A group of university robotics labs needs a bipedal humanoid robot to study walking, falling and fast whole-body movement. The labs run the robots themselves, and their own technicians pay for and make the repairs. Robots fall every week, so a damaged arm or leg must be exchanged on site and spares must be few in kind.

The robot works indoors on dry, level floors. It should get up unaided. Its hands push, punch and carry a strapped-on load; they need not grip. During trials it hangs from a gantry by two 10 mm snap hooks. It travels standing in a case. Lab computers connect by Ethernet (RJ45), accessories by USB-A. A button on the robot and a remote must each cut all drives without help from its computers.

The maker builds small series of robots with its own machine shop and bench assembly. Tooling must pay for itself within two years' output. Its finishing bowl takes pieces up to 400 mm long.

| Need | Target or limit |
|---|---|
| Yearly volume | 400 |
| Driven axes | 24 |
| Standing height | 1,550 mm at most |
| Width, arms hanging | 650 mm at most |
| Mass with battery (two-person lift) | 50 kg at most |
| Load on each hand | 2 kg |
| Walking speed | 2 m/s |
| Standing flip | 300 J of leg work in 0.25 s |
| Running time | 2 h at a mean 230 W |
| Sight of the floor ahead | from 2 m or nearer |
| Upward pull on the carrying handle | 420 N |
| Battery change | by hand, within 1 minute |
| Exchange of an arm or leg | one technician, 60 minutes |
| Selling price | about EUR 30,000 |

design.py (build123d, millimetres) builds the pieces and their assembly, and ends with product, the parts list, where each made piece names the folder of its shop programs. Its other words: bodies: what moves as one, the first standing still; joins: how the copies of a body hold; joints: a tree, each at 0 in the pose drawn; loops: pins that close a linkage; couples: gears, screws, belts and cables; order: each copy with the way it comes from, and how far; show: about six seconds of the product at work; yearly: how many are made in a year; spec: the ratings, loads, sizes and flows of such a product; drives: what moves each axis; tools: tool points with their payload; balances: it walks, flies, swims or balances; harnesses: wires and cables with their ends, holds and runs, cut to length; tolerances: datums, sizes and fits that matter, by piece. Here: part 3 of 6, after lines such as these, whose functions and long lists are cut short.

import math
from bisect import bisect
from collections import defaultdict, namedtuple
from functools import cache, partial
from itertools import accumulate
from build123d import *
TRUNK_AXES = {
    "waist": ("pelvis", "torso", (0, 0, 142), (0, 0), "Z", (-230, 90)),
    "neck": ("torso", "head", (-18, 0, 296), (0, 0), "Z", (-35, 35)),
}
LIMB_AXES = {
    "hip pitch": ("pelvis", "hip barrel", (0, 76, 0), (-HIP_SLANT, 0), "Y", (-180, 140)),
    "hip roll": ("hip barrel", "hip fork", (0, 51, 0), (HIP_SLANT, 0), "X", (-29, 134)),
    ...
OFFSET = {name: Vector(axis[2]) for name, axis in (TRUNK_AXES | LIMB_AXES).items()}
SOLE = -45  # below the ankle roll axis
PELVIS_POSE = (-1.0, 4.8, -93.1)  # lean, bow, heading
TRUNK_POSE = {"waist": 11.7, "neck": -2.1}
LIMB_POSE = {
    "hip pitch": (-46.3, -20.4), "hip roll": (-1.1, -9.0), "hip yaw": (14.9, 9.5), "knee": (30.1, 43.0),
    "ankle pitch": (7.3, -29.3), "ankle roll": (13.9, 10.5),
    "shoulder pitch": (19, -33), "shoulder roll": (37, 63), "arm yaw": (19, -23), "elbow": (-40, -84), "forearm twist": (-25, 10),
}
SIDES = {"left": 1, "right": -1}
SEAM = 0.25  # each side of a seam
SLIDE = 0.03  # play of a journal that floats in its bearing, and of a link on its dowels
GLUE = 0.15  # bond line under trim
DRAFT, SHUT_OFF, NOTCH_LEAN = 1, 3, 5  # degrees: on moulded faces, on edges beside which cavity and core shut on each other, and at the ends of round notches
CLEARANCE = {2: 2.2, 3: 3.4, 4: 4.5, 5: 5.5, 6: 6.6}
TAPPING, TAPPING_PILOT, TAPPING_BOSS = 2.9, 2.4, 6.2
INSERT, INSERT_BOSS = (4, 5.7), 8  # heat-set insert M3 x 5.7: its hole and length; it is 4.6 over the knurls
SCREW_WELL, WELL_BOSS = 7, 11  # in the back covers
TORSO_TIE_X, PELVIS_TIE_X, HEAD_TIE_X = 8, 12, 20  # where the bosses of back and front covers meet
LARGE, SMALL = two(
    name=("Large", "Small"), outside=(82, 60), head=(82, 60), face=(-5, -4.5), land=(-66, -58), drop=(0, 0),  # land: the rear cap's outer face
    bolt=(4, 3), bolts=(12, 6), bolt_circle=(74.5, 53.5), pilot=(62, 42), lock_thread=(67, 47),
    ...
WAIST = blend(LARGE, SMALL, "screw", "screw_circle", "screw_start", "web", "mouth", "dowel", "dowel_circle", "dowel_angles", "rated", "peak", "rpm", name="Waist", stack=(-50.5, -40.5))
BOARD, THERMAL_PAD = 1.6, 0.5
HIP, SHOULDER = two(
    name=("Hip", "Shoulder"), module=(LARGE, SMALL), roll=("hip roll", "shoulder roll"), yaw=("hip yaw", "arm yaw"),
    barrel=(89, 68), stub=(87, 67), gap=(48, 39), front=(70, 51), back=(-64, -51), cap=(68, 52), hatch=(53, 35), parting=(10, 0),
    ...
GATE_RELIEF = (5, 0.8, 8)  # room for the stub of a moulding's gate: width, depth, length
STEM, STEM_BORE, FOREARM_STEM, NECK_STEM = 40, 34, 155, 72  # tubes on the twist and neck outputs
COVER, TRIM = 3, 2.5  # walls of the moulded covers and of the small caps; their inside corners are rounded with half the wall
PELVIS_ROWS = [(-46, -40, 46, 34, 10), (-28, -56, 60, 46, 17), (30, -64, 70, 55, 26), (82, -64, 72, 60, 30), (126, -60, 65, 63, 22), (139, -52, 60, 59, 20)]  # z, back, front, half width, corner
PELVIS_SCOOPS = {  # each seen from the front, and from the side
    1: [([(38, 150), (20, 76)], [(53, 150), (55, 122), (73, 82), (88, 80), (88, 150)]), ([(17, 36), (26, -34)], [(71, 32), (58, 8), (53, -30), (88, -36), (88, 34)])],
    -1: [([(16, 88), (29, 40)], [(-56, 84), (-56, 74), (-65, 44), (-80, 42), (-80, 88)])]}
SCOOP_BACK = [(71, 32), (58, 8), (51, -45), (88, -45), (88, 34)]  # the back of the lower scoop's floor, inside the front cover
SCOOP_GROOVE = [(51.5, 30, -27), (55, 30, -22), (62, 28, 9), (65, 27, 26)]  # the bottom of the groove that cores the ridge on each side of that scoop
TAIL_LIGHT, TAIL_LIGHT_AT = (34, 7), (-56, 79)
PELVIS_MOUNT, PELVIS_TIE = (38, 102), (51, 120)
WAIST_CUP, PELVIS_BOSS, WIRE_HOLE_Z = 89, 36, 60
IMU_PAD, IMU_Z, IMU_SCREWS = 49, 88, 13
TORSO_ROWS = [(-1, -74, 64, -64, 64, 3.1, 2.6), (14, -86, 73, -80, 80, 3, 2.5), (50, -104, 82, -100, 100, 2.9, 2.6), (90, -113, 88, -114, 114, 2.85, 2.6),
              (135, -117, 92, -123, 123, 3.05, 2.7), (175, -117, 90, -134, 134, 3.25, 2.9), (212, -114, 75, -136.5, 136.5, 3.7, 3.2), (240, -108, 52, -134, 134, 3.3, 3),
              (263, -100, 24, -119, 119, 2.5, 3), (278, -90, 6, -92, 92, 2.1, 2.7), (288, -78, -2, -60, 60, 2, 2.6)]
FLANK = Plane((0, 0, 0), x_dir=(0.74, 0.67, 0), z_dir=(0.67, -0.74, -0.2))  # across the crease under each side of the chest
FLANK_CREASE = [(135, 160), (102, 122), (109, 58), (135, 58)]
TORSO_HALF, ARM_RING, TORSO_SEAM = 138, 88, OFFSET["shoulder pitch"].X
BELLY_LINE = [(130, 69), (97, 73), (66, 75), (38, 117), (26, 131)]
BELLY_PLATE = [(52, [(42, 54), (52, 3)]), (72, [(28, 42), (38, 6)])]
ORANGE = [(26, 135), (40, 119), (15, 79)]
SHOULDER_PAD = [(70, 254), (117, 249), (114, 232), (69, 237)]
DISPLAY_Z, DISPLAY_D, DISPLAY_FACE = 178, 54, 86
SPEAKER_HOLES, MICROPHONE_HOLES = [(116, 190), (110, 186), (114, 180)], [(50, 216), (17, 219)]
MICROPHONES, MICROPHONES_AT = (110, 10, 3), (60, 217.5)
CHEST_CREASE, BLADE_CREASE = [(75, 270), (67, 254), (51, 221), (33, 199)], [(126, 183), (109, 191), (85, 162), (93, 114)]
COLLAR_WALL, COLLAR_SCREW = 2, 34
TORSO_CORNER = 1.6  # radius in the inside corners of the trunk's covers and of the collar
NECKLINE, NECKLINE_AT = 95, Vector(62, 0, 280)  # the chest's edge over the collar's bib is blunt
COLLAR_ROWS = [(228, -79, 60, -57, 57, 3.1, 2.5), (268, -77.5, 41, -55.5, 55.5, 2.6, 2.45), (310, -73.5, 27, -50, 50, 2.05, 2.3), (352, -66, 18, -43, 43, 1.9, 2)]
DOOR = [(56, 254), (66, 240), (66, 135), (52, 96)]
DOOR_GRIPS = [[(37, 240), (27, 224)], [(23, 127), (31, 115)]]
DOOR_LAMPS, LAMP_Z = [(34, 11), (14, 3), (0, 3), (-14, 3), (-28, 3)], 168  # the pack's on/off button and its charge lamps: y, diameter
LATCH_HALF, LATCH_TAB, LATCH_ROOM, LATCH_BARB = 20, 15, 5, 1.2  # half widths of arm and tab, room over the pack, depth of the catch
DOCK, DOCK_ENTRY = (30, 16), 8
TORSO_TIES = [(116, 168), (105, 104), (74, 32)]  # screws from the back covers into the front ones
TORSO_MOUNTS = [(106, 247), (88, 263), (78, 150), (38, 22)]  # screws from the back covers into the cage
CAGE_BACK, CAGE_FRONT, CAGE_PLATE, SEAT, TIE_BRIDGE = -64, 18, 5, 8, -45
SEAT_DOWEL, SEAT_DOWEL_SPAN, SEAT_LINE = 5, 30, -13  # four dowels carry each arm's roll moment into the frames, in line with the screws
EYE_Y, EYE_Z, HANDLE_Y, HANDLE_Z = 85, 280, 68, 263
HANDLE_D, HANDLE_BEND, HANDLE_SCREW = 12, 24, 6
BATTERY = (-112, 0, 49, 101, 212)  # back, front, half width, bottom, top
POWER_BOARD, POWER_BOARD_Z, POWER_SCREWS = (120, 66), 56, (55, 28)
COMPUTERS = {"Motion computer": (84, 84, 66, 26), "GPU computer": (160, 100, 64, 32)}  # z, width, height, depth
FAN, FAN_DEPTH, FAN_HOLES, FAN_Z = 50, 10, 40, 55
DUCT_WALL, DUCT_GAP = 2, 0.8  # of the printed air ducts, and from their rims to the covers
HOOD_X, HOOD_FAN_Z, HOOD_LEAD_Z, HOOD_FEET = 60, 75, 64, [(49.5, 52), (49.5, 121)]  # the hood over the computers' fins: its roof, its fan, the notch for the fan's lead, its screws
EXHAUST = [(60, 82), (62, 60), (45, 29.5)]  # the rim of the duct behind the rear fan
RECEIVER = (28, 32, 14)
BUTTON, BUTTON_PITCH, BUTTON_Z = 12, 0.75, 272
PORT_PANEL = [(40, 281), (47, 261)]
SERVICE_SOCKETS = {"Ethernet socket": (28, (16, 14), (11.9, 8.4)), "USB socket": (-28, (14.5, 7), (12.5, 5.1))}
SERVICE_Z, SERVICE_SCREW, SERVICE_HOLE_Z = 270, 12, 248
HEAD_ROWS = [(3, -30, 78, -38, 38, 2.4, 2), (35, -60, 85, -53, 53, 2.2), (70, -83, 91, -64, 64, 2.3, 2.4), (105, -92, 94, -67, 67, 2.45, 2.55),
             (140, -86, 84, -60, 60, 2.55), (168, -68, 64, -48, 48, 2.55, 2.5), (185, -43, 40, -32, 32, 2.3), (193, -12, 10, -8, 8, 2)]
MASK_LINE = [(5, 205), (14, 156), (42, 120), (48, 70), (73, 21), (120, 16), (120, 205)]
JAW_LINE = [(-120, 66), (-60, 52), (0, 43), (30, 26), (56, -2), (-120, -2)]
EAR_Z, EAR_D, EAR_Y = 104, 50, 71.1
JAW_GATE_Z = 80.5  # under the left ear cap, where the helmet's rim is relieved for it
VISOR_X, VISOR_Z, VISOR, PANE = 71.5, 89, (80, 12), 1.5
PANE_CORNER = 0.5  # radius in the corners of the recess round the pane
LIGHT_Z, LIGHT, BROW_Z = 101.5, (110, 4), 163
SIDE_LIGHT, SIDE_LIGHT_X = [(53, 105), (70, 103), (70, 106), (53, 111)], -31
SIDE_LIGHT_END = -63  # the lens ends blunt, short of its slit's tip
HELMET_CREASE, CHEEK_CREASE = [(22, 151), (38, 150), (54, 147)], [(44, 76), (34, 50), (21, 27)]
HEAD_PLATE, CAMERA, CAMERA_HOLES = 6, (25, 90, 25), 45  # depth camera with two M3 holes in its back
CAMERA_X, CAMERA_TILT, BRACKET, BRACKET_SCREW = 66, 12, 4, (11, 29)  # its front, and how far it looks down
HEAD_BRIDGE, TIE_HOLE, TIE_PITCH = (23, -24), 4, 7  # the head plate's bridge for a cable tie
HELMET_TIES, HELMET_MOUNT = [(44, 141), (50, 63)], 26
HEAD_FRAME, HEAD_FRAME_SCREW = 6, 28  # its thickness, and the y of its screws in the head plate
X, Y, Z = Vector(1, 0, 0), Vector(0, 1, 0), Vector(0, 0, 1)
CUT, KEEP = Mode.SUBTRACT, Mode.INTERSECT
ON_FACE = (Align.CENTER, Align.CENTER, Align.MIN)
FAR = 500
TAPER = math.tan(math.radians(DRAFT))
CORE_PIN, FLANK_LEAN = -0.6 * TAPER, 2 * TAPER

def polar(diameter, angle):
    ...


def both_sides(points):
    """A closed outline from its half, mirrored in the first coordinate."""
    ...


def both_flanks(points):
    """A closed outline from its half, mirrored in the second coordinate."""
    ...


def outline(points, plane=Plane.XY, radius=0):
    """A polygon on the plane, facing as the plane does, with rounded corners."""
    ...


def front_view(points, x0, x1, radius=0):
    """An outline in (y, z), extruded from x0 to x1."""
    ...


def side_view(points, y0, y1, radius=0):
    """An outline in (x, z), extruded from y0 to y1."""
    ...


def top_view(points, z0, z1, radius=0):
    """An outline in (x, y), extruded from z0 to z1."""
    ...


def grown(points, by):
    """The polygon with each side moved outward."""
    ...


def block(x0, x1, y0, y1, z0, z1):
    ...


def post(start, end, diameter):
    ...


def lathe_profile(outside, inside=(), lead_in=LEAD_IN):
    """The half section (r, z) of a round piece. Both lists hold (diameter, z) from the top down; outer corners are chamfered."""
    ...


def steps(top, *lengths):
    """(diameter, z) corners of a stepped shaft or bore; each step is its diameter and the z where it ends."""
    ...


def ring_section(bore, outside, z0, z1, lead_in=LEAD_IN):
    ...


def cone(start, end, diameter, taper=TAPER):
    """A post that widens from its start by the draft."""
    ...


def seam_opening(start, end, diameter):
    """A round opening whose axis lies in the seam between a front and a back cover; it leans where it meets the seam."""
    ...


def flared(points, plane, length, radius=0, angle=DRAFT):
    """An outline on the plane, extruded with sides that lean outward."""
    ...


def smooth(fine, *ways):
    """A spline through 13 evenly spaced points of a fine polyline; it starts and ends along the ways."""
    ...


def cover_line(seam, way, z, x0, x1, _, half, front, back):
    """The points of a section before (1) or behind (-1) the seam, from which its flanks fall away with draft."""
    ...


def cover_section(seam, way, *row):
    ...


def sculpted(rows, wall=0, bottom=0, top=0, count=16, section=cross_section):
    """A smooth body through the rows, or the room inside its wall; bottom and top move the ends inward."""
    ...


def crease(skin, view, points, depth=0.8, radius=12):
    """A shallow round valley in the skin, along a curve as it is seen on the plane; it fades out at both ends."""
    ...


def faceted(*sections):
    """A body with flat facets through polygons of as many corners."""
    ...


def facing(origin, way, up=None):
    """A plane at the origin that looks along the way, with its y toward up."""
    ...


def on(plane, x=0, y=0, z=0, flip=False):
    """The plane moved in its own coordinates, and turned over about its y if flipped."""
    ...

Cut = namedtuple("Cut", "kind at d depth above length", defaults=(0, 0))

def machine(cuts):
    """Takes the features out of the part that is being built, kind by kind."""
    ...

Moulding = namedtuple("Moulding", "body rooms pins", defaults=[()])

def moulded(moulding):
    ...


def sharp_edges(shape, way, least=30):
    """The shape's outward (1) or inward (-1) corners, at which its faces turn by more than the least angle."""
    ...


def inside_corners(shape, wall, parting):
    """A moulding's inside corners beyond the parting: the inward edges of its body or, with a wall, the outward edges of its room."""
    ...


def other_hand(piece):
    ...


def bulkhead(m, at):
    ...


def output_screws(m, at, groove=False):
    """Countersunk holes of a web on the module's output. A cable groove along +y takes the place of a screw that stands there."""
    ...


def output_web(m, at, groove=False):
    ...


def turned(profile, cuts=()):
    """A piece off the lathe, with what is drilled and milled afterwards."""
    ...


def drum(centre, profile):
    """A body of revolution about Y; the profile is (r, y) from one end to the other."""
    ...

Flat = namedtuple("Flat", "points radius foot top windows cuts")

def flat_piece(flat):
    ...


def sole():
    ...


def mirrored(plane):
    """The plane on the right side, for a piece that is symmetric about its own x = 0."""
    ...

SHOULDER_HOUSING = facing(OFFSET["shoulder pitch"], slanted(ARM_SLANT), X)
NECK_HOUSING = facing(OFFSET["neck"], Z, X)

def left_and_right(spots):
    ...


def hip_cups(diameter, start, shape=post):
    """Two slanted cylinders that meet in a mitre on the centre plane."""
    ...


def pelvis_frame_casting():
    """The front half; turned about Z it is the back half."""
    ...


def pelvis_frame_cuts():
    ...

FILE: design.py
def make_pelvis_frame():
    with BuildPart() as frame:
        add(pelvis_frame_casting())
        machine(pelvis_frame_cuts())
    return frame.part


def pelvis_skin(way, wall=0):
    """The front (1) or back (-1) of the pelvis."""
    seam = facing((0, 0, 0), X * way)
    with BuildPart() as skin:
        sections = []
        for k, (z, back, front, half, corner) in enumerate(PELVIS_ROWS):
            depth, corner = (front, corner) if way > 0 else (-back, 0.7 * corner)
            end = (k == 0) - (k == len(PELVIS_ROWS) - 1)
            points = [(depth, half - corner), (depth - corner, half - (depth - corner) * TAPER), (-20, half + 20 * TAPER)]
            plane = Plane((0, 0, z + wall * end), x_dir=(way, 0, end * TAPER), z_dir=(-way * end * TAPER, 0, 1))
            sections.append(outline(grown(both_flanks(points), -wall), plane, 8 - wall))
        loft(sections, ruled=True)
        scoops = [flared(grown(both_sides(width), wall), Plane.YZ.offset(way * 45), way * 45, angle=15) & side_view(grown(depth, wall), -70, 70) for width, depth in PELVIS_SCOOPS[way]]
        if wall and way > 0:
            scoops[-1] = side_view(grown(SCOOP_BACK, wall), -70, 70)
        add(scoops, mode=CUT)
        split(bisect_by=seam)
        fillet(inside_corners(skin.part, wall, seam), COVER / 2)
        if wall and way > 0:
            groove = faceted(*(outline([(x, y), (x - 10, y + 9), (x - 10, y - 2.5)], Plane.XY.offset(z), COVER / 2) for x, y, z in SCOOP_GROOVE))
            add([groove, groove.mirror(Plane.XZ)])
    return skin.part


def screw_wells(spots, seat):
    """Deep holes from behind, down to heads that bear at x = seat."""
    return [hole for y, z in spots for hole in (cone((seat, y, z), (seat - 125, y, z), SCREW_WELL), post((seat - 1, y, z), (seat + COVER + 1, y, z), CLEARANCE[3]))]


def bosses(spots, x, way, diameter=WELL_BOSS):
    """Screw bosses that stand on the front (1) or back (-1) wall and end at x."""
    return [cone((x, y, z), (x + way * 125, y, z), diameter) for y, z in spots]


def insert_bosses(spots, tip):
    """Cored bosses on a front cover, which hold the inserts; their seats have no draft."""
    seat = tip + INSERT[1]
    return [cone((tip, y, z), (tip + 95, y, z), INSERT_BOSS) - post((tip, y, z), (seat, y, z), INSERT[0]) - cone((seat, y, z), (tip + 95, y, z), INSERT[0], CORE_PIN) for y, z in spots]


def back_shell(skin, hollow, ties, seam, tip, mounts, frame, openings):
    """A back cover: screws in deep bosses hold it to the frame, and draw the front cover onto it."""
    with BuildPart() as body:
        add(skin)
        add([cone((tip, y, z), (seam, y, z), WELL_BOSS) for y, z in ties])
        add([*screw_wells(ties, tip - COVER), *screw_wells(mounts, frame - COVER)], mode=CUT)
    return Moulding(body.part, [hollow - bosses(ties, tip, -1) - bosses(mounts, frame, -1), *openings], screw_wells(ties, tip - COVER)[::2])


def pelvis_cover(way):
    ties, mounts = left_and_right([PELVIS_TIE]), left_and_right([PELVIS_MOUNT])
    openings = [*hip_cups(HIP.barrel + 1, 10, seam_opening), post((0, 0, 100), (0, 0, 145), WAIST_CUP + 1)]
    if way > 0:
        return Moulding(pelvis_skin(1), [pelvis_skin(1, COVER) - insert_bosses(ties, PELVIS_TIE_X), *openings])
    (width, height), (x, z) = TAIL_LIGHT, TAIL_LIGHT_AT
    window = band(width - 4, height - 3, z, x + COVER + 1, x - 1)
    return back_shell(pelvis_skin(-1) - window, pelvis_skin(-1, COVER), ties, 0, PELVIS_TIE_X, mounts, -PELVIS_BOSS, openings)


def make_pelvis_cover(way):
    return moulded(pelvis_cover(way))


def make_tail_light():
    """A frosted lens over the window of the tail lamp."""
    with BuildPart() as lens:
        with BuildSketch():
            SlotOverall(*TAIL_LIGHT)
        extrude(amount=1.5)
    return lens.part


def make_flat_module(sizes):
    """A lamp or the microphone array."""
    with BuildPart() as module:
        Box(*sizes, align=ON_FACE)
    return module.part


def make_inertial_unit():
    with BuildPart() as unit:
        Box(2 * IMU_SCREWS + 8, 22, 3, align=ON_FACE)
        Box(18, 22, 10, align=ON_FACE)
        with Locations((IMU_SCREWS, 0), (-IMU_SCREWS, 0)):
            Hole(CLEARANCE[3] / 2)
    return unit.part


# ================================================================ torso cage
def edge_taps(at, spacing, z):
    """Tapped holes in the front and back edge of a plate that spans the cage; the plate's y is the torso's X."""
    return [Cut("tap", facing((u, x - at.origin.X, z), Y * way), 4, 9) for x, way in ((CAGE_FRONT, 1), (CAGE_BACK, -1)) for u in spacing]


def module_seat(at):
    """The plate across the cage that carries a shoulder module or the neck module, about the output face."""
    front, back = CAGE_FRONT - at.origin.X, CAGE_BACK - at.origin.X
    half, ear, thick, screw, line, depth = (38, 18, SEAT, 12.5, -5, 7) if at is NECK_HOUSING else (34, 20, 18, 6.5, SEAT_LINE, 10)
    points = both_sides([(ear, front), (half, half - 21), (half, 21 - half), (ear, back)])
    recess = Cut("pocket", on(Plane.XY, z=-1 - thick, flip=True), SMALL.outside + 1, thick + 1 + SMALL.face)
    taps = [tap._replace(depth=depth) for tap in edge_taps(at, (-screw, screw), line)]
    return Flat(points, 3, -1 - thick, -1, [], [*bulkhead(SMALL, Plane.XY), recess, *taps])


def seat_dowels():
    return [hole._replace(kind="ream", d=SEAT_DOWEL, depth=6) for hole in edge_taps(SHOULDER_HOUSING, (-SEAT_DOWEL_SPAN / 2, SEAT_DOWEL_SPAN / 2), SEAT_LINE)]


def shoulder_seat():
    """Its ends are stepped down under the covers."""
    seat = module_seat(SHOULDER_HOUSING)
    ends = [Cut("slot", facing((-26, x - TORSO_SEAM, -1), Z, X), 12, depth, 0, 52) for x, depth in ((CAGE_FRONT - 3, 6), (CAGE_BACK - 2, 3))]
    return seat._replace(cuts=[*seat.cuts, *ends, *seat_dowels()])


def make_shoulder_seat():
    return flat_piece(shoulder_seat())


def neck_deck():
    seat = module_seat(NECK_HOUSING)
    return seat._replace(cuts=[*seat.cuts, *(Cut("tap", on(Plane.XY, way * COLLAR_SCREW, 0, -1), 3, SEAT + 1.5) for way in (1, -1))])


def make_neck_deck():
    return flat_piece(neck_deck())


WAIST_OUTPUT = facing((0, 0, 0), Z, X)


def cage_base():
    """Two slots leave a bridge for the tie round the waist's cables."""
    cuts = [Cut("pocket", on(Plane.XY, z=14), SMALL.flange - 3, 14 - SMALL.web), *output_web(SMALL, Plane.XY), Cut("slot", facing((-16, -28, 14), Z, X), 16, 10, 0, 32)]
    cuts += [Cut("slot", facing((way * 9, TIE_BRIDGE, 14), Z, X * way), 10, 14.5, 0, 12) for way in (1, -1)]
    return Flat(both_sides([(34, CAGE_FRONT), (34, CAGE_BACK)]), 3, 0, 14, [], cuts + edge_taps(WAIST_OUTPUT, (-29, -19, 19, 29), 9.5))


def make_cage_base():
    return flat_piece(cage_base())


def eye_block():
    """Seen from the side, about the foot of its lifting eye. It bridges both frames over the shoulder's drive; the eye widens only above the covers."""
    back, front = CAGE_BACK - TORSO_SEAM, CAGE_FRONT - TORSO_SEAM
    points = [(9, 6), (9, -14), (front, -31), (front, -48), (front - 12, -48), (8, -30), (-2, -30), (back + 12, -46), (back, -46), (back, -20),
              (-9, -14), (-9, 6), (-13, 12), (-13, 24), (-7, 30), (7, 30), (13, 24), (13, 12)]
    cuts = [Cut("pocket", on(Plane.XY, 0, 17, 7), 16, 14.5), Cut("tap", facing((front, -41, 0), X), 4, 9), *(Cut("tap", facing((back, v, 0), -X), 4, 9) for v in (-26, -40))]
    return Flat(points, 3.2, -7, 7, [], cuts)


def make_eye_block():
    """The eye's rims are chamfered for the hook."""
    with BuildPart() as eye:
        add(flat_piece(eye_block()))
        chamfer(eye.edges().filter_by(GeomType.CIRCLE).sort_by(SortBy.RADIUS)[-2:], 1.5)
    return eye.part


def handle_path():
    """The corners of the carrying handle's centre line."""
    half = [Vector(CAGE_BACK - CAGE_PLATE, HANDLE_Y, 0), Vector(-104, HANDLE_Y, 0), Vector(-134, HANDLE_Y, 28)]
    return [*half, *(Vector(p.X, -p.Y, p.Z) for p in reversed(half))]


def handle_cuts():
    return [Cut("tap", facing(handle_path()[end], X), HANDLE_SCREW, 13) for end in (0, -1)]


def make_handle():
    with BuildPart() as handle:
        with BuildLine():
            FilletPolyline(*handle_path(), radius=HANDLE_BEND)
        with BuildSketch(facing(handle_path()[0], X)):
            Circle(HANDLE_D / 2)
        sweep()
        machine(handle_cuts())
    return handle.part


def battery_tray():
    """The shelf on which the battery slides in; about its top, with its y along the torso's X."""
    return Flat(both_sides([(44, CAGE_FRONT), (44, CAGE_BACK)]), 3, -10, 0, [], [Cut("pocket", on(Plane.XY, 0, -22), 50, 10.5), *edge_taps(WAIST_OUTPUT, (-36, 36), -6)])


def make_battery_tray():
    return flat_piece(battery_tray())


TRAY_AT = on(WAIST_OUTPUT, z=BATTERY[3])
EYE_AT = [Plane((TORSO_SEAM, way * EYE_Y, EYE_Z), x_dir=X, z_dir=-Y) for way in (1, -1)]


def edge_holes(way, members, kind):
    """(y, z) of the holes of that kind which the members have against the front (1) or back (-1) frame."""
    mouths = [at.from_local_coords(cut.at.origin) for at, flat in members for cut in flat.cuts if cut.kind == kind]
    return [(p.Y, p.Z) for p in mouths if abs(p.X - (CAGE_FRONT if way > 0 else CAGE_BACK)) < 0.1]


def cage_screws(way):
    return edge_holes(way, [(WAIST_OUTPUT, cage_base()), (TRAY_AT, battery_tray()), (NECK_HOUSING, module_seat(NECK_HOUSING)), *((at, eye_block()) for at in EYE_AT)], "tap")


def seat_holes(way, kind):
    return edge_holes(way, [(at, shoulder_seat()) for at in (SHOULDER_HOUSING, mirrored(SHOULDER_HOUSING))], kind)

def frame_dowels(way):
    return [Cut("ream", on(Plane.XY, y, z, CAGE_PLATE), SEAT_DOWEL + SLIDE, CAGE_PLATE + 0.8) for y, z in seat_holes(way, "ream")]


POWER_POSTS = left_and_right([(POWER_SCREWS[0], POWER_BOARD_Z + way * POWER_SCREWS[1]) for way in (1, -1)])
COMPUTER_SCREWS = {name: left_and_right([(width / 2 + 4, z + 18), (width / 2 + 4, z - 18)]) for name, (z, width, _, _) in COMPUTERS.items()}
FAN_SCREWS = left_and_right([(FAN_HOLES / 2, FAN_Z + way * FAN_HOLES / 2) for way in (1, -1)])
DOCK_Z = 124
DOCK_SCREWS = left_and_right([(20, DOCK_Z)])
SPEAKER_AT, SILL_TIE = (88, 186), (8, 195)  # the tie of the head's wires passes a hole under the top window
SPEAKER_SCREWS = [(SPEAKER_AT[0], SPEAKER_AT[1] + way * 20) for way in (1, -1)]
RECEIVER_AT, RECEIVER_SCREWS = (-SPEAKER_AT[0], SPEAKER_AT[1]), [(-y, z) for y, z in SPEAKER_SCREWS]
HOOD_FAN_SCREWS = [(y, z - FAN_Z + HOOD_FAN_Z) for y, z in FAN_SCREWS]
SERVICE_SCREWS = [(y + way * SERVICE_SCREW, SERVICE_Z) for y, *_ in SERVICE_SOCKETS.values() for way in (1, -1)]


def cage_frame(way):
    """The front (1) or back (-1) frame, in the torso's y and z."""
    face = on(Plane.XY, z=CAGE_PLATE)
    if way > 0:
        edge = [(36, 3), (62, 24), (66, 110), (104, 176), (123, 192), (122, 228), (117, 235), (98, 247), (72, 247), (60, 235), (26, 250), (18, 297)]
        windows = [both_sides([(40, 26), (40, 46)]), both_sides([(40, 140), (40, 184)]), both_sides([(44, 200), (44, 220), (12, 244)])]
        holes, taps = cage_screws(1), [*POWER_POSTS, *sum(COMPUTER_SCREWS.values(), []), *DOCK_SCREWS, *SPEAKER_SCREWS, *RECEIVER_SCREWS, *left_and_right(HOOD_FEET)]
        extra = [Cut("hole", on(face, *SILL_TIE), CLEARANCE[4], CAGE_PLATE + 0.5)]
    else:
        edge = [(35, 4), (50, 22), (66, 100), (100, 180), (123, 192), (122, 230), (110, 251), (91, 268), (46, 276), (28, 276), (18, 297)]
        side, top = BATTERY[2] + 0.8, BATTERY[4]
        windows = [both_sides([(side, BATTERY[3] - 0.5), (side, top + 0.8), (LATCH_HALF + 8, top + 0.8), (LATCH_HALF + 3, top + LATCH_ROOM)])]
        holes, taps = cage_screws(-1), [*left_and_right(TORSO_MOUNTS), *FAN_SCREWS, *SERVICE_SCREWS]
        windows.append([(y, FAN_Z + z) for y, z in (polar(FAN - 1, 22.5 + a) for a in range(0, 360, 45))])
        extra = [Cut("hole", on(face, 0, BUTTON_Z), BUTTON + 0.2, CAGE_PLATE + 0.5),  # then holes for the handle, and for a key to reach the power board's upper screws
                 *(Cut("hole", on(face, y, z), CLEARANCE[HANDLE_SCREW], CAGE_PLATE + 0.5) for y, z in (*left_and_right([(HANDLE_Y, HANDLE_Z)]), *POWER_POSTS[:2]))]
        extra += [Cut("hole", on(face, y, SERVICE_HOLE_Z), BUTTON + 0.2, CAGE_PLATE + 0.5) for y, *_ in SERVICE_SOCKETS.values()]
    cuts = [*(Cut("sunk", on(face, y, z), 4, CAGE_PLATE + 0.5) for y, z in holes + seat_holes(way, "tap")), *(Cut("tap", on(face, y, z), 3, CAGE_PLATE + 1.5) for y, z in taps)]
    return Flat(both_sides(edge), 3, 0, CAGE_PLATE, windows, cuts + frame_dowels(way) + extra)


def make_cage_frame(way):
    return flat_piece(cage_frame(way))


# ================================================================ electrics in the torso
def make_power_board():
    with BuildPart() as board:
        with BuildSketch():
            Rectangle(*POWER_BOARD)
            with GridLocations(2 * POWER_SCREWS[0], 2 * POWER_SCREWS[1], 2, 2):
                Circle(1.6, mode=CUT)
        extrude(amount=BOARD)
    return board.part


def make_spacer(length=5):
    with BuildPart() as spacer:
        revolve(ring_section(3.2, 6, 0, length, 0), Axis.Z)
    return spacer.part


def make_computer(name):
    """A boxed computer with a finned lid and two mounting flanges; the motion computer has a stub aerial."""
    z, width, height, depth = COMPUTERS[name]
    with BuildPart() as unit:
        Box(width + 16, 46, 3, align=ON_FACE)
        Box(width, height, depth, align=ON_FACE)
        with Locations((0, 0, depth - 8)), GridLocations(8, 1, 11, 1):
            Box(5, height, 8, align=ON_FACE, mode=CUT)
        if name == "Motion computer":
            add(post((20, -height / 2, 11), (20, -height / 2 - 28, 11), 8))
        with Locations(*((u, v - z) for u, v in COMPUTER_SCREWS[name])):
            Hole(CLEARANCE[3] / 2)
    return unit.part


def make_fan():
    with BuildPart() as fan:
        with BuildSketch():
            RectangleRounded(FAN, FAN, 4)
            Circle(FAN / 2 - 1.5, mode=CUT)
            Circle(11)
            with PolarLocations(17, 7):
                Rectangle(16, 3, rotation=25)
            with GridLocations(FAN_HOLES, FAN_HOLES, 2, 2):
                Circle(CLEARANCE[3] / 2, mode=CUT)
        extrude(amount=FAN_DEPTH)
    return fan.part


def make_cooling_hood():
    """Its fan draws room air through the belly vent and drives it up the fins of both computers; the air then passes the pack on its way to the rear fan."""
    (low, width, height, depth), (high, _, tall, deep) = COMPUTERS.values()
    frame, inner, outer = CAGE_FRONT + CAGE_PLATE, width / 2 + 0.5, width / 2 + 0.5 + DUCT_WALL
    foot, lip, step, top = HOOD_FAN_Z - FAN / 2 - 3, HOOD_FAN_Z + FAN / 2 + 3, high - tall / 2 - 0.5, high + tall / 2 - 4
    fins, lid, gap = frame + depth - 8, frame + deep + 0.3, low + height / 2 - 2
    side = [(HOOD_X, foot), (HOOD_X, top), (lid, top), (lid, step), (frame, step), (frame, gap), (fins, gap), (fins, foot + 11), (frame, foot + 11), (frame, foot)]
    with BuildPart() as mouth:
        add(block(HOOD_X - 1, 100, -outer, outer, foot, lip))
        add(block(HOOD_X, 100, -inner, inner, foot + DUCT_WALL, lip - DUCT_WALL), mode=CUT)
        add(block(HOOD_X + 1, 100, -outer, -inner, HOOD_LEAD_Z - 2, HOOD_LEAD_Z + 2), mode=CUT)
        add(torso_loft(1, COVER + DUCT_GAP), mode=KEEP)
    with BuildPart() as hood:
        add(side_view(side, -outer, outer))
        add(block(frame, HOOD_X - DUCT_WALL, -inner, inner, foot, top), mode=CUT)
        add([mouth.part, block(fins, HOOD_X, -inner, inner, foot, low - height / 2 - 0.5)])
        add([block(frame, frame + 3, math.copysign(inner, y), y + math.copysign(4.5, y), z - 5, z + 5) for y, z in left_and_right(HOOD_FEET)])
        add([post((HOOD_X - 8, y, z), (HOOD_X, y, z), TAPPING_BOSS + 1) for y, z in HOOD_FAN_SCREWS])
        machine([Cut("hole", facing((HOOD_X, 0, HOOD_FAN_Z), X), FAN - 3, DUCT_WALL), *(Cut("hole", facing((HOOD_X, y, z), X), TAPPING_PILOT, 8) for y, z in HOOD_FAN_SCREWS),
                 *(Cut("hole", facing((frame + 3, y, z), X), CLEARANCE[3], 3) for y, z in left_and_right(HOOD_FEET))])
    return hood.part


def make_exhaust_duct():
    """It leads the rear fan's air out through the loin vent, so that none of it turns back into the trunk."""
    face = CAGE_BACK - CAGE_PLATE - FAN_DEPTH
    with BuildPart() as duct:
        add(front_view(both_sides(EXHAUST), -120, face, 4))
        add(front_view(grown(both_sides(EXHAUST), -DUCT_WALL), -120, face - DUCT_WALL, 4 - DUCT_WALL), mode=CUT)
        add(torso_loft(-1, COVER + DUCT_GAP), mode=KEEP)
        machine([Cut("hole", facing((face, y, z), X), d, DUCT_WALL) for spots, d in (([(0, FAN_Z)], FAN - 4), (FAN_SCREWS, CLEARANCE[3])) for y, z in spots])
    return duct.part


def make_stop_receiver():
    """The receiver of the remote's stop button, with its aerial inside. Both its contacts open when the button is pressed or the link is lost."""
    with BuildPart() as receiver:
        Box(14, 48, 3, align=ON_FACE)
        Box(*RECEIVER, align=ON_FACE)
        with Locations(*((0, z - RECEIVER_AT[1]) for _, z in RECEIVER_SCREWS)):
            Hole(CLEARANCE[3] / 2)
    return receiver.part


def make_speaker():
    with BuildPart() as speaker:
        Box(14, 48, 3, align=ON_FACE)
        Cylinder(16, 14, align=ON_FACE)
        with Locations((0, 0, 11)):
            Cone(5, 14, 3, align=ON_FACE, mode=CUT)
        with Locations((0, 20), (0, -20)):
            Hole(CLEARANCE[3] / 2)
    return speaker.part


def make_battery_dock():
    """The blind-mate plug. It enters the pack below its middle, holds that end, and so takes it one way round only."""
    with BuildPart() as dock:
        Box(48, 16, 3, align=ON_FACE)
        Box(*DOCK, CAGE_FRONT - BATTERY[1] + DOCK_ENTRY, align=ON_FACE)
        with Locations(*((y, 0) for y, _ in DOCK_SCREWS)):
            Hole(CLEARANCE[3] / 2)
    return dock.part


def make_service_socket(name):
    """An upright socket on its breakout board."""
    _, shell, mouth = SERVICE_SOCKETS[name]
    with BuildPart() as socket:
        Box(2 * SERVICE_SCREW + 7, 14, 3, align=ON_FACE)
        Box(*shell, 20, align=ON_FACE)
        with Locations((0, 0, 8)):
            Box(*mouth, 12, align=ON_FACE, mode=CUT)
        with Locations((SERVICE_SCREW, 0), (-SERVICE_SCREW, 0)):
            Hole(CLEARANCE[3] / 2)
    return socket.part


def make_power_button():
    """It cuts the power of all drives."""
    return turned(lathe_profile(steps(24, (10, 22), (14, 0), (BUTTON, -9))))


def make_cable_bush():
    """A funnel that leads the waist's bundle over the edges of cage base and carrier."""
    top, mouth = WAIST.web + 2, WAIST.mouth
    outside = [*steps(top, (mouth, WAIST.web), (mouth - 2 - 2 * GLUE, 0)), (WAIST.tube + 0.7, -4)]
    return turned(lathe_profile(outside, [(mouth - 1.6, top), (mouth - 3.4, top - 0.8), (mouth - 4.4, WAIST.web - 0.5), (WAIST.tube - 1, -4)], 0))


def make_battery_pack():
    back, front, half, bottom, top = BATTERY
    with BuildPart() as pack:
        extrude(outline(both_sides([(half, top), (half, bottom)]), Plane.YZ.offset(back), 4), front - back)
        with BuildSketch(Plane.YZ.offset(front)), Locations((0, DOCK_Z)):
            Rectangle(DOCK[0] + 0.8, DOCK[1] + 0.8)
        extrude(amount=-DOCK_ENTRY, mode=CUT)
        add([post((back, y, LAMP_Z), (back - 17, y, LAMP_Z), d - 0.6) for y, d in DOOR_LAMPS])  # button and light pipes
    return pack.part


def make_battery_latch():
    """A leaf on the pack's top. Its square barb catches behind the back frame; a finger in the door's upper grip presses its tab down 6 mm to let go."""
    under, catch, tab = LATCH_ROOM - 0.1, CAGE_BACK + 0.6, DOOR_GRIPS[0][1][1] + 7 - BATTERY[4]
    upper = [(-1, 4.4), (catch + 9, under), (catch + 1, LATCH_ROOM + LATCH_BARB), (catch, LATCH_ROOM + LATCH_BARB), (catch, under), (-78, under), (-106, tab + 2.5), (-127, tab + 2.5)]
    lower = [(-127, tab), (-107, tab), (-79, under - 2.6), (CAGE_BACK - CAGE_PLATE, under - 2.6), (-16, 0.8), (-13, GLUE), (-1, GLUE)]
    with BuildPart() as latch:
        add(side_view([(x, BATTERY[4] + z) for x, z in upper + lower], -LATCH_HALF, LATCH_HALF))
        add([top_view([(-80, way * (LATCH_HALF + 1)), (-104, way * LATCH_TAB), (-130, way * LATCH_TAB), (-130, way * (LATCH_HALF + 1))], 0, FAR) for way in (1, -1)], mode=CUT)
    return latch.part


def battery_door():
    """It is bonded to the pack's end; the latch's tab stands in its upper grip."""
    back, sill = BATTERY[0] - GLUE, DOOR_GRIPS[0][1][1]

    def lid(wall):
        rings = ((back + wall, -0.6), (back - 10 + wall / 2, -0.9), (back - 17 + wall, -9 + wall / 2))
        grips = [flared(grown(both_sides(grip), wall), Plane.YZ.offset(back - COVER + wall), -20, 2 + wall, 12) for grip in DOOR_GRIPS]
        with BuildPart() as shape:
            add(faceted(*(outline(grown(both_sides(DOOR), by - wall), Plane.YZ.offset(x), 6) for x, by in rings)))
            add(grips, mode=CUT)
            fillet(inside_corners(shape.part, wall, facing(X * back, -X)), COVER / 2)
        return shape.part

    with BuildPart() as body:
        add(lid(0))
        add(flared(both_sides([(LATCH_TAB + 1, sill + 10.3), (LATCH_TAB + 1, sill + 0.5)]), Plane.YZ.offset(back + 1), -COVER - 3, 1), mode=CUT)
        add([cone((back - 13, y, LAMP_Z), (back - 18, y, LAMP_Z), d) for y, d in DOOR_LAMPS], mode=CUT)
    return Moulding(body.part, [lid(COVER)])


def make_battery_door():
    return moulded(battery_door())


def make_display():
    """A round display module with its bezel; the glass is z = 0."""
    return turned([(0, 0), (DISPLAY_D / 2 - 4, 0), (DISPLAY_D / 2 - 3, 1), (DISPLAY_D / 2, 0), (DISPLAY_D / 2, -6), (DISPLAY_D / 2 - 5, -6), (DISPLAY_D / 2 - 5, -10), (0, -10)])


# ================================================================ torso covers
@cache
def torso_loft(way, wall=0):
    return sculpted(TORSO_ROWS, wall, bottom=wall - 0.5, top=wall, count=26, section=partial(cover_section, TORSO_SEAM, way))


@cache
def torso_skin(way, wall=0):
    """The front (1) or back (-1) of the trunk: shoulder rings, and the creases and the plate under the vent or the surround of the battery door."""
    ring, reach, seam = ARM_RING / 2 - wall, TORSO_HALF - wall, facing(X * TORSO_SEAM, X * way)
    with BuildPart() as skin:
        add(drum((TORSO_SEAM, 0, OFFSET["shoulder pitch"].Z), both_flanks([(ring - 14, reach + 1.5), (ring - 4, reach), (ring, reach - 5)])))
        if wall:
            fillet(sharp_edges(skin.part, 1), COVER)
        split(bisect_by=seam)
        add(torso_loft(way, wall))
        split(bisect_by=facing((TORSO_SEAM, 0, TORSO_ROWS[0][0] + wall), (-way * TAPER, 0, 1)))
        split(bisect_by=facing((TORSO_SEAM, 0, TORSO_ROWS[-1][0] - wall - 0.2), (-way * TAPER, 0, -1)))
        if way > 0:
            crease = Solid.extrude(outline(grown(FLANK_CREASE, wall), FLANK.offset(-90), wall + COVER / 2), FLANK.z_dir * 180)
            add([crease, crease.mirror(Plane.XZ)], mode=CUT)
            add(faceted(*(outline(grown(both_sides(points), -wall), Plane((x - wall, 0, 0), x_dir=Y, z_dir=(1, 0, -0.28)), 4) for x, points in BELLY_PLATE)))
        else:
            add(faceted(*(outline(grown(both_sides(DOOR), by - wall), Plane.YZ.offset(x + wall), 8) for x, by in ((-80, 11), (-120, 5)))))
        fillet(inside_corners(skin.part, wall, seam).filter_by(lambda edge: edge.length > COVER), TORSO_CORNER)
    return skin.part


def vent(bounds, x0, x1, lean):
    """Slanted slots that fill a trapezium (half width at the top, top, half width at the bottom, bottom)."""
    wide, top, narrow, bottom = bounds
    slots = []
    for k in range(-12, 13):
        run = [(6 * k + lean * (z - (top + bottom) / 2), z) for z in range(bottom, top + 1)]
        run = [(y, z) for y, z in run if abs(y) <= narrow + (wide - narrow) * (z - bottom) / (top - bottom)]
        if len(run) > 6:
            (ya, za), (yb, zb) = run[0], run[-1]
            slots.append(flared([(ya - 1, za), (ya + 1, za), (yb + 1, zb), (yb - 1, zb)], Plane.YZ.offset(x0), x1 - x0))
    return slots


def torso_openings(way):
    """The notches in the upper covers' seam for arms, neck and lifting eyes."""
    arms = [seam_opening(on(at, z=-14).origin, on(at, z=16).origin, SHOULDER.stub + 7) for at in (SHOULDER_HOUSING, mirrored(SHOULDER_HOUSING))]
    eyes = [flared([(y - 7.5, 262), (y + 7.5, 262), (y + 7.5, 292), (y - 7.5, 292)], Plane.YZ.offset(TORSO_SEAM + way * 9.5), -way * 12, angle=SHUT_OFF) for y in (EYE_Y, -EYE_Y)]
    return [*arms, *eyes, collar_half(way, -0.5)]


def waist_opening(way):
    edge = WAIST.flange / 2 + 1 if way > 0 else CAGE_BACK - 1
    return flared(both_sides([(34.5, 5), (34.5, -4)]), Plane.YZ.offset(edge), TORSO_SEAM - edge - way, angle=SHUT_OFF)


def belly_zone(way, by):
    """All below the line between olive and dark covers, at the front (1) or back (-1)."""
    line = BELLY_LINE if way > 0 else BELLY_LINE[:2]
    return flared(grown(both_sides([(line[0][0], -8), *line]), by), Plane.YZ.offset(TORSO_SEAM + way * 125), -way * 126, angle=SHUT_OFF)


def both_creases(skin, way, points):
    """A pair of creases on the front (1) or back (-1)."""
    return [crease(skin, facing((0, 0, 0), X * way, Z), [(hand * y, z) for y, z in points]) for hand in (1, -1)]


def chest_cover():
    ties, seat, r = left_and_right(TORSO_TIES[:2]), facing((DISPLAY_FACE, 0, DISPLAY_Z), X), DISPLAY_D / 2
    with BuildPart() as body:
        add(torso_skin(1))
        add(seat * turned([(0, 0), (r + 3, 0), (r + 4, -9), (r + 4.3, -16), (0, -16)]))
        add(seat * turned([(0, 12), (r + 9, 12), (r + GLUE + 0.1, -1), (r + GLUE, -6), (r - 4, -6), (r - 4.2, -17), (0, -17)]), mode=CUT)
        add([front_view([(way * y, z) for y, z in SHOULDER_PAD], 0, 90, 5) - torso_loft(1, 1.2) for way in (1, -1)], mode=CUT)
        add(both_creases(torso_loft(1), 1, CHEST_CREASE), mode=CUT)
        add([cone((x, y, z), (100, y, z), 2) for x, holes in ((20, SPEAKER_HOLES), (50, MICROPHONE_HOLES)) for y, z in left_and_right(holes)], mode=CUT)
    ducts = bosses(left_and_right(MICROPHONE_HOLES), MICROPHONES_AT[0], 1, 6)
    backing = seat * turned([(0, 12), (r + 12.5, 12), (r + 3.1, -2), (r + 3, -8.5), (0, -8.5)])
    room = torso_skin(1, COVER) - insert_bosses(ties, TORSO_TIE_X) - ducts - backing
    neckline = cone(NECKLINE_AT, (TORSO_SEAM + 1, 0, NECKLINE_AT.Z), NECKLINE, math.tan(math.radians(SHUT_OFF)))
    return Moulding(body.part, [room, *bosses([(0, DISPLAY_Z)], DISPLAY_FACE - 8.5, -1, DISPLAY_D + 1), belly_zone(1, SEAM), neckline, *torso_openings(1)])


def make_chest_cover():
    return moulded(chest_cover())


def belly_cover():
    ties = left_and_right(TORSO_TIES[2:])
    with BuildPart() as body:
        add(torso_skin(1))
        add(belly_zone(1, -SEAM), mode=KEEP)
        add(vent((50, 92, 28, 52), 62, 100, -0.35), mode=CUT)
    return Moulding(body.part, [(torso_skin(1, COVER) & belly_zone(1, -SEAM)) - insert_bosses(ties, TORSO_TIE_X), waist_opening(1)])


def make_belly_cover():
    return moulded(belly_cover())


def back_cover():
    ties, mounts, frame = left_and_right(TORSO_TIES[:2]), left_and_right(TORSO_MOUNTS[:3]), CAGE_BACK - CAGE_PLATE
    with BuildPart() as body:
        add(torso_skin(-1))
        add(flared(both_sides(DOOR), Plane.YZ.offset(-114), -10, 6), mode=CUT)
        add([cone((-75, y, z), (-120, y, z), d) for y, z, d in ((HANDLE_Y, HANDLE_Z, HANDLE_D + 0.8), (-HANDLE_Y, HANDLE_Z, HANDLE_D + 0.8), (0, BUTTON_Z, 14.6))], mode=CUT)
        for y, (width, height), _ in SERVICE_SOCKETS.values():
            add(flared(grown(both_sides([(width / 2, height / 2), (width / 2, -height / 2)]), 0.4), Plane.YZ.offset(-75), -40, 0.5).translate((0, y, SERVICE_Z)), mode=CUT)
        add(front_view(both_sides(PORT_PANEL), -120, -60, 3) - torso_loft(-1, 1), mode=CUT)
        add(both_creases(torso_loft(-1), -1, BLADE_CREASE), mode=CUT)
    return back_shell(body.part, torso_skin(-1, COVER), ties, TORSO_SEAM, TORSO_TIE_X, mounts, frame, [belly_zone(-1, SEAM), *torso_openings(-1)])


def make_back_cover():
    return moulded(back_cover())


def loin_cover():
    ties, mounts, frame = left_and_right(TORSO_TIES[2:]), left_and_right(TORSO_MOUNTS[3:]), CAGE_BACK - CAGE_PLATE
    with BuildPart() as body:
        add(torso_skin(-1))
        add(belly_zone(-1, -SEAM), mode=KEEP)
        add(vent((58, 68, 42, 33), -76, -120, 0.6), mode=CUT)
    return back_shell(body.part, torso_skin(-1, COVER), ties, TORSO_SEAM, TORSO_TIE_X, mounts, frame, [waist_opening(-1)])


def make_loin_cover():
    return moulded(loin_cover())


def make_orange_panel():
    rim = both_sides(ORANGE)
    with BuildPart() as panel:
        loft([outline(grown(rim, by), Plane((x, 0, 0), x_dir=Y, z_dir=(1, 0, -0.09)), 4) for x, by in ((70, 0), (81, 0), (86, -7))], ruled=True)
        add(torso_loft(1, -GLUE), mode=CUT)
    return panel.part


def make_shoulder_pad(hand="left"):
    if hand == "right":
        return other_hand(make_shoulder_pad())
    with BuildPart() as pad:
        add(front_view(grown(SHOULDER_PAD, -0.3), 0.3, 90, 5))
        add(torso_loft(1, -0.8), mode=KEEP)
        add(torso_loft(1, 1.2 - GLUE), mode=CUT)
    return pad.part


def collar_half(way, wall=0):
    return sculpted(COLLAR_ROWS, wall, bottom=-abs(wall), top=wall, count=4, section=partial(cover_section, TORSO_SEAM, way))


def collar_section(*row):
    return Wire([smooth(cover_line(TORSO_SEAM, way, *row), X * way, -X * way) for way in (1, -1)])


def neck_collar():
    """A cup whose two deep bosses stand on the neck deck."""
    feet, up = [OFFSET["neck"] + (0, way * COLLAR_SCREW, -1) for way in (1, -1)], Z * 70
    with BuildPart() as body:
        add([collar_half(1), collar_half(-1)])
        add([cone(OFFSET["neck"], OFFSET["neck"] + up, STEM + 1), *(cone(foot + Z * COVER, foot + up, 6.5) for foot in feet)], mode=CUT)
        add([post(foot - Z, foot + Z * 5, CLEARANCE[3]) for foot in feet], mode=CUT)
    with BuildPart() as room:
        add(sculpted(COLLAR_ROWS, COLLAR_WALL, bottom=-COLLAR_WALL, top=COLLAR_WALL, count=4, section=collar_section))
        fillet(room.faces().sort_by(Axis.Z)[-1].edges(), TORSO_CORNER)
        add([cone(foot, foot + up, 10) for foot in feet], mode=CUT)
    return Moulding(body.part, [room.part, side_view([(-85, 282), (-40, 278), (0, 266), (30, 244), (42, 231), (66, 231), (66, 220), (-85, 220)], -62, 62)])


def make_neck_collar():
    return moulded(neck_collar())


# ================================================================ head, about the neck output
NECK_OUTPUT = facing((0, 0, 0), Z, X)
STEM_SCREWS = [polar(STEM + 7, a) for a in (15, 165, 270)]
HEAD_FRAME_FEET = left_and_right([(HEAD_FRAME_SCREW, HEAD_TIE_X - HEAD_FRAME / 2)])


def neck_stem_profile():
    return lathe_profile(steps(NECK_STEM, (STEM + 14, NECK_STEM - 6), (STEM, 0)), steps(NECK_STEM, (STEM_BORE, SMALL.web), (SMALL.mouth - 2, 0)), 0)


def neck_stem_cuts():
    return [*output_screws(SMALL, Plane.XY), *(Cut("tap", on(Plane.XY, x, y, NECK_STEM), 3, 7.5) for x, y in STEM_SCREWS)]


def make_neck_stem():
    return turned(neck_stem_profile(), neck_stem_cuts())


def head_plate():
    """It carries camera and helmet; its y points forward."""
    top = on(Plane.XY, z=NECK_STEM + HEAD_PLATE)
    holes = [Cut("hole", on(top, x, y), CLEARANCE[3], HEAD_PLATE + 1) for x, y in STEM_SCREWS + HEAD_FRAME_FEET]
    holes += [Cut("hole", on(top, HEAD_BRIDGE[0] + way * TIE_PITCH / 2, HEAD_BRIDGE[1]), TIE_HOLE, HEAD_PLATE + 1) for way in (1, -1)]
    taps = [Cut("tap", facing((way * HELMET_MOUNT, -44, NECK_STEM + HEAD_PLATE / 2), -Y), 3, 7) for way in (1, -1)]
    taps += [Cut("tap", on(top, x, y), 3, HEAD_PLATE + 1.5) for x, y in left_and_right([BRACKET_SCREW])]
    return Flat(both_sides([(27, BRACKET_SCREW[1] + 7), (32, 20), (32, -44)]), 3, NECK_STEM, NECK_STEM + HEAD_PLATE, [], [Cut("pocket", top, STEM_BORE, HEAD_PLATE + 0.5), *holes, *taps])


def make_head_plate():
    return flat_piece(head_plate())


def head_frame():
    """An arch on the head plate, in the head's y and z. The four screws between helmet and face clamp their bosses onto it."""
    deck, face, ((brow_y, brow_z), (jaw_y, jaw_z)) = NECK_STEM + HEAD_PLATE, on(Plane.XY, z=HEAD_FRAME), HELMET_TIES
    points = [(brow_y + 4, brow_z + 5), (jaw_y + 2, 100), (jaw_y + 5, jaw_z - 5), (jaw_y - 8, jaw_z - 5), (37, deck), (22, deck), (23, deck + 11), (39, deck + 18), (34, brow_z - 4)]
    cuts = [Cut("hole", on(face, y, z), CLEARANCE[3], HEAD_FRAME + 0.5) for y, z in left_and_right(HELMET_TIES)]
    return Flat(both_sides(points), 2, 0, HEAD_FRAME, [], cuts + [Cut("tap", facing((y, deck, HEAD_FRAME / 2), -Y), 3, 7) for y, _ in HEAD_FRAME_FEET])


def make_head_frame():
    return flat_piece(head_frame())


# The camera sees from 13 degrees above the level to 38 below it, and so the floor from 1.6 m.
CAMERA_BACK = on(Plane(Location((CAMERA_X, 0, VISOR_Z), (0, CAMERA_TILT, 0)) * Plane.YZ.location), z=-CAMERA[0])


def make_depth_camera():
    """About the middle of its back; it looks along z."""
    depth, width, height = CAMERA
    with BuildPart() as camera:
        with BuildSketch():
            SlotOverall(width, height)
        extrude(amount=depth)
        add([post((x, 0, depth - 1), (x, 0, depth), 8) for x in (-32, -17, 8, 32)], mode=CUT)
        add([post((way * CAMERA_HOLES / 2, 0, 0), (way * CAMERA_HOLES / 2, 0, 6), 3) for way in (1, -1)], mode=CUT)
    return camera.part


def make_camera_bracket():
    """An angle whose upright leans forward with the camera."""
    deck, heel, half = NECK_STEM + HEAD_PLATE, BRACKET_SCREW[1] - 5, CAMERA_HOLES / 2 + 5
    with BuildPart() as bracket:
        add(CAMERA_BACK * block(-half, half, -20, 8, -BRACKET, 0))
        add(block(heel, CAMERA_BACK.origin.X, -half, half, deck, deck + BRACKET))
        split(bisect_by=Plane.XY.offset(deck))
        split(bisect_by=CAMERA_BACK, keep=Keep.BOTTOM)
        machine([Cut("hole", on(CAMERA_BACK, way * CAMERA_HOLES / 2), CLEARANCE[3], BRACKET + 1) for way in (1, -1)])
        machine([Cut("hole", on(NECK_OUTPUT, x, y, deck + BRACKET), CLEARANCE[3], BRACKET + 1) for x, y in left_and_right([BRACKET_SCREW])])
    return bracket.part


@cache
def head_skin(way, wall=0):
    """The front (1) or back (-1) of the head; its ends fall away from the seam."""
    skin = sculpted(HEAD_ROWS, wall, bottom=wall - 0.2, top=wall, count=20, section=partial(cover_section, 0, way))
    for z, up in ((HEAD_ROWS[0][0] + wall, 1), (HEAD_ROWS[-1][0] - wall - 0.2, -1)):
        skin = skin.split(facing((0, 0, z), (-way * TAPER, 0, up)))
    return skin


def band(width, height, z, x0, x1):
    """A window with round ends across the face."""
    return flared(both_sides([(width / 2, z + height / 2), (width / 2, z - height / 2)]), Plane.YZ.offset(x0), x1 - x0, height / 2 - 0.1)


def brow_scoop(wall=0):
    """The recess in the forehead, whose back wall holds the upper sensor window."""
    with BuildPart() as scoop:
        add(side_view(grown([(52, 180), (52, BROW_Z - 8), (86, 128), (110, 128), (110, 180)], wall), -50, 50))
        add(flared(grown(both_sides([(34, BROW_Z + 7), (32, 126)]), wall), Plane.YZ.offset(40), 80, 8, 5), mode=KEEP)
        if not wall:
            fillet(sharp_edges(scoop.part, 1), 2 * PANE_CORNER)
    return scoop.part


def visor_scoop(wall=0):
    """The recess under the light strip. Its back wall holds the camera's pane, and its sill falls away toward the floor."""
    top, bottom = VISOR_Z + VISOR[1] / 2 + 0.5, VISOR_Z - VISOR[1] / 2 - 0.5
    with BuildPart() as scoop:
        add(side_view(grown([(VISOR_X, 110), (VISOR_X, bottom), (110, 55), (110, 110)], wall), -60, 60))
        add(flared(grown(both_sides([(41, top), (41, bottom), (31, 62)]), wall), Plane.YZ.offset(VISOR_X - 5), 50, 4 + wall), mode=KEEP)
        if not wall:
            fillet(sharp_edges(scoop.part, 1), PANE_CORNER)
    return scoop.part


def face_mask():
    with BuildPart() as body:
        add(head_skin(1))
        add(both_creases(head_skin(1), 1, CHEEK_CREASE), mode=CUT)
        add([brow_scoop(), visor_scoop(), band(*LIGHT, LIGHT_Z, 48, 110)], mode=CUT)
        add([band(VISOR[0] - 4, VISOR[1] - 3, VISOR_Z, VISOR_X - 4, VISOR_X + 1), band(60, 8, BROW_Z, 46, 54)], mode=CUT)
    behind = side_view([*grown(MASK_LINE, -GLUE)[:-1], (120, -5), (-5, -5), (-5, 205)], -75, 75)
    posts = insert_bosses(left_and_right(HELMET_TIES[:1]), HEAD_TIE_X)
    with BuildPart() as room:
        add(head_skin(1, COVER))
        add([brow_scoop(COVER), visor_scoop(COVER - 0.5)], mode=CUT)
        under_sill = inside_corners(room.part, COVER, Plane.YZ.offset(VISOR_X)).filter_by_position(Axis.Z, HEAD_ROWS[1][0], HEAD_ROWS[2][0])
        fillet(under_sill, COVER / 2)
    return Moulding(body.part, [room.part - posts, behind - posts])


def make_face_mask():
    return moulded(face_mask())


def ear_opening():
    return post((0, -75, EAR_Z), (0, 75, EAR_Z), EAR_D - 12)


def jaw_guard():
    """The frame round the mask, from the seam through the ears to the chin."""
    mask, posts = side_view(MASK_LINE, -75, 75), insert_bosses(left_and_right(HELMET_TIES[1:]), HEAD_TIE_X)
    with BuildPart() as room:
        add(head_skin(1, COVER))
        fillet(inside_corners(room.part, COVER, Plane.YZ).sort_by(Axis.Z)[0], COVER / 2)
    return Moulding(head_skin(1) - mask, [room.part - mask - posts, side_view(JAW_LINE, -75, 75), ear_opening()])


def make_jaw_guard():
    return moulded(jaw_guard())


def side_slit(by=0):
    """The lit slit behind the left ear."""
    return flared(grown(SIDE_LIGHT, by), Plane.YZ.offset(SIDE_LIGHT_X + by), -45, 1 + by)

def helmet():
    ties, mounts = left_and_right(HELMET_TIES), left_and_right([(HELMET_MOUNT, NECK_STEM + HEAD_PLATE / 2)])
    with BuildPart() as body:
        add(head_skin(-1))
        add(side_view(JAW_LINE, -75, 75), mode=CUT)
        panel, island = (front_view(both_sides([(half, top), (half, bottom)]), -110, -50, corner) for half, top, bottom, corner in ((19, 158, 88, 12), (9, 152, 112, 6)))
        add(panel - island - head_skin(-1, 1.2), mode=CUT)
        add([side_slit(), side_slit().mirror(Plane.XZ), *both_creases(head_skin(-1), -1, HELMET_CREASE)], mode=CUT)
    relief = flared([(y, JAW_GATE_Z + z) for y, z in ((58, -4), (70, -4), (70, 6), (58, 6))], Plane.YZ.offset(-GATE_RELIEF[1]), 2, angle=30)
    return back_shell(body.part, head_skin(-1, COVER), ties, 0, HEAD_TIE_X - HEAD_FRAME, mounts, -44, [ear_opening(), relief])


def make_helmet():
    return moulded(helmet())


def make_ear_cap():
    """A disc with a spigot, on the seam between helmet and jaw guard; about its outer face."""
    r = EAR_D / 2
    return turned([(0, 0), (r - 2, 0), (r, -2), (r + 2, -2), (r + 4, -4), (r - 6 - GLUE, -4), (r - 6 - GLUE, -9), (r - 7.5, -9), (r - 7.5, -1.5), (0, -1.5)])


def visor_window():
    """A flat pane of smoked cast acrylic, which passes the camera's infrared."""
    width, height = VISOR
    return Flat(both_sides([(width / 2, height / 2), (width / 2, -height / 2)]), 5, 0, PANE, [], [])


def make_visor_window():
    return flat_piece(visor_window())


def make_side_light(hand="left"):
    """A frosted lens, lit by the lamp on the head plate."""
    if hand == "right":
        return other_hand(make_side_light())
    with BuildPart() as lens:
        add(side_slit(-GLUE))
        add(head_skin(-1), mode=KEEP)
        add(head_skin(-1, COVER), mode=CUT)
        split(bisect_by=Plane.YZ.offset(SIDE_LIGHT_END))
    return lens.part


def make_light_strip():
    """A frosted lens, lit by the lamp on the roof of the visor's recess."""
    with BuildPart() as strip:
        add(band(LIGHT[0] - 2 * GLUE, LIGHT[1] - 2 * GLUE, LIGHT_Z, 48 + GLUE, 110))
        add(head_skin(1, -0.8), mode=KEEP)
        add(head_skin(1, COVER), mode=CUT)
    return strip.part


def make_brow_window():
    with BuildPart() as window:
        with BuildSketch():
            SlotOverall(64, 12)
        extrude(amount=1.5)
    return window.part


def hinge_direction(letter, hand):
    return {"X": X * hand, "Y": Y, "Z": Z * hand}[letter]


def link_frames():
    lean, bow, heading = PELVIS_POSE
    frames, axes = {"pelvis": Rot(0, 0, heading) * Rot(lean, 0, 0) * Rot(0, bow, 0)}, []
    chain = [("", 1, name, axis, TRUNK_POSE[name]) for name, axis in TRUNK_AXES.items()]
    chain += [(side + " ", hand, name, axis, LIMB_POSE[name][hand < 0]) for side, hand in SIDES.items() for name, axis in LIMB_AXES.items()]
    for side, hand, name, (before, after, (x, y, z), (about_x, about_y), letter, (low, high)), angle in chain:
        before, direction = before if before in frames else side + before, hinge_direction(letter, hand)
        frames[side + after] = frames[before] * Location((x, hand * y, z), (hand * about_x, about_y, 0)) * Rot(*(direction * angle))
        axes.append((side + name, before, side + after, direction, [low - angle, high - angle]))
    floor = min((frames[side + " foot"] * Pos(x, y, SOLE)).position.Z for side in SIDES for x, y in sole().points)
    return {link: Pos(0, 0, -floor) * frame for link, frame in frames.items()}, axes


FRAME, AXES = link_frames()
PLACES, BODIES = defaultdict(list), defaultdict(list, pelvis=[])
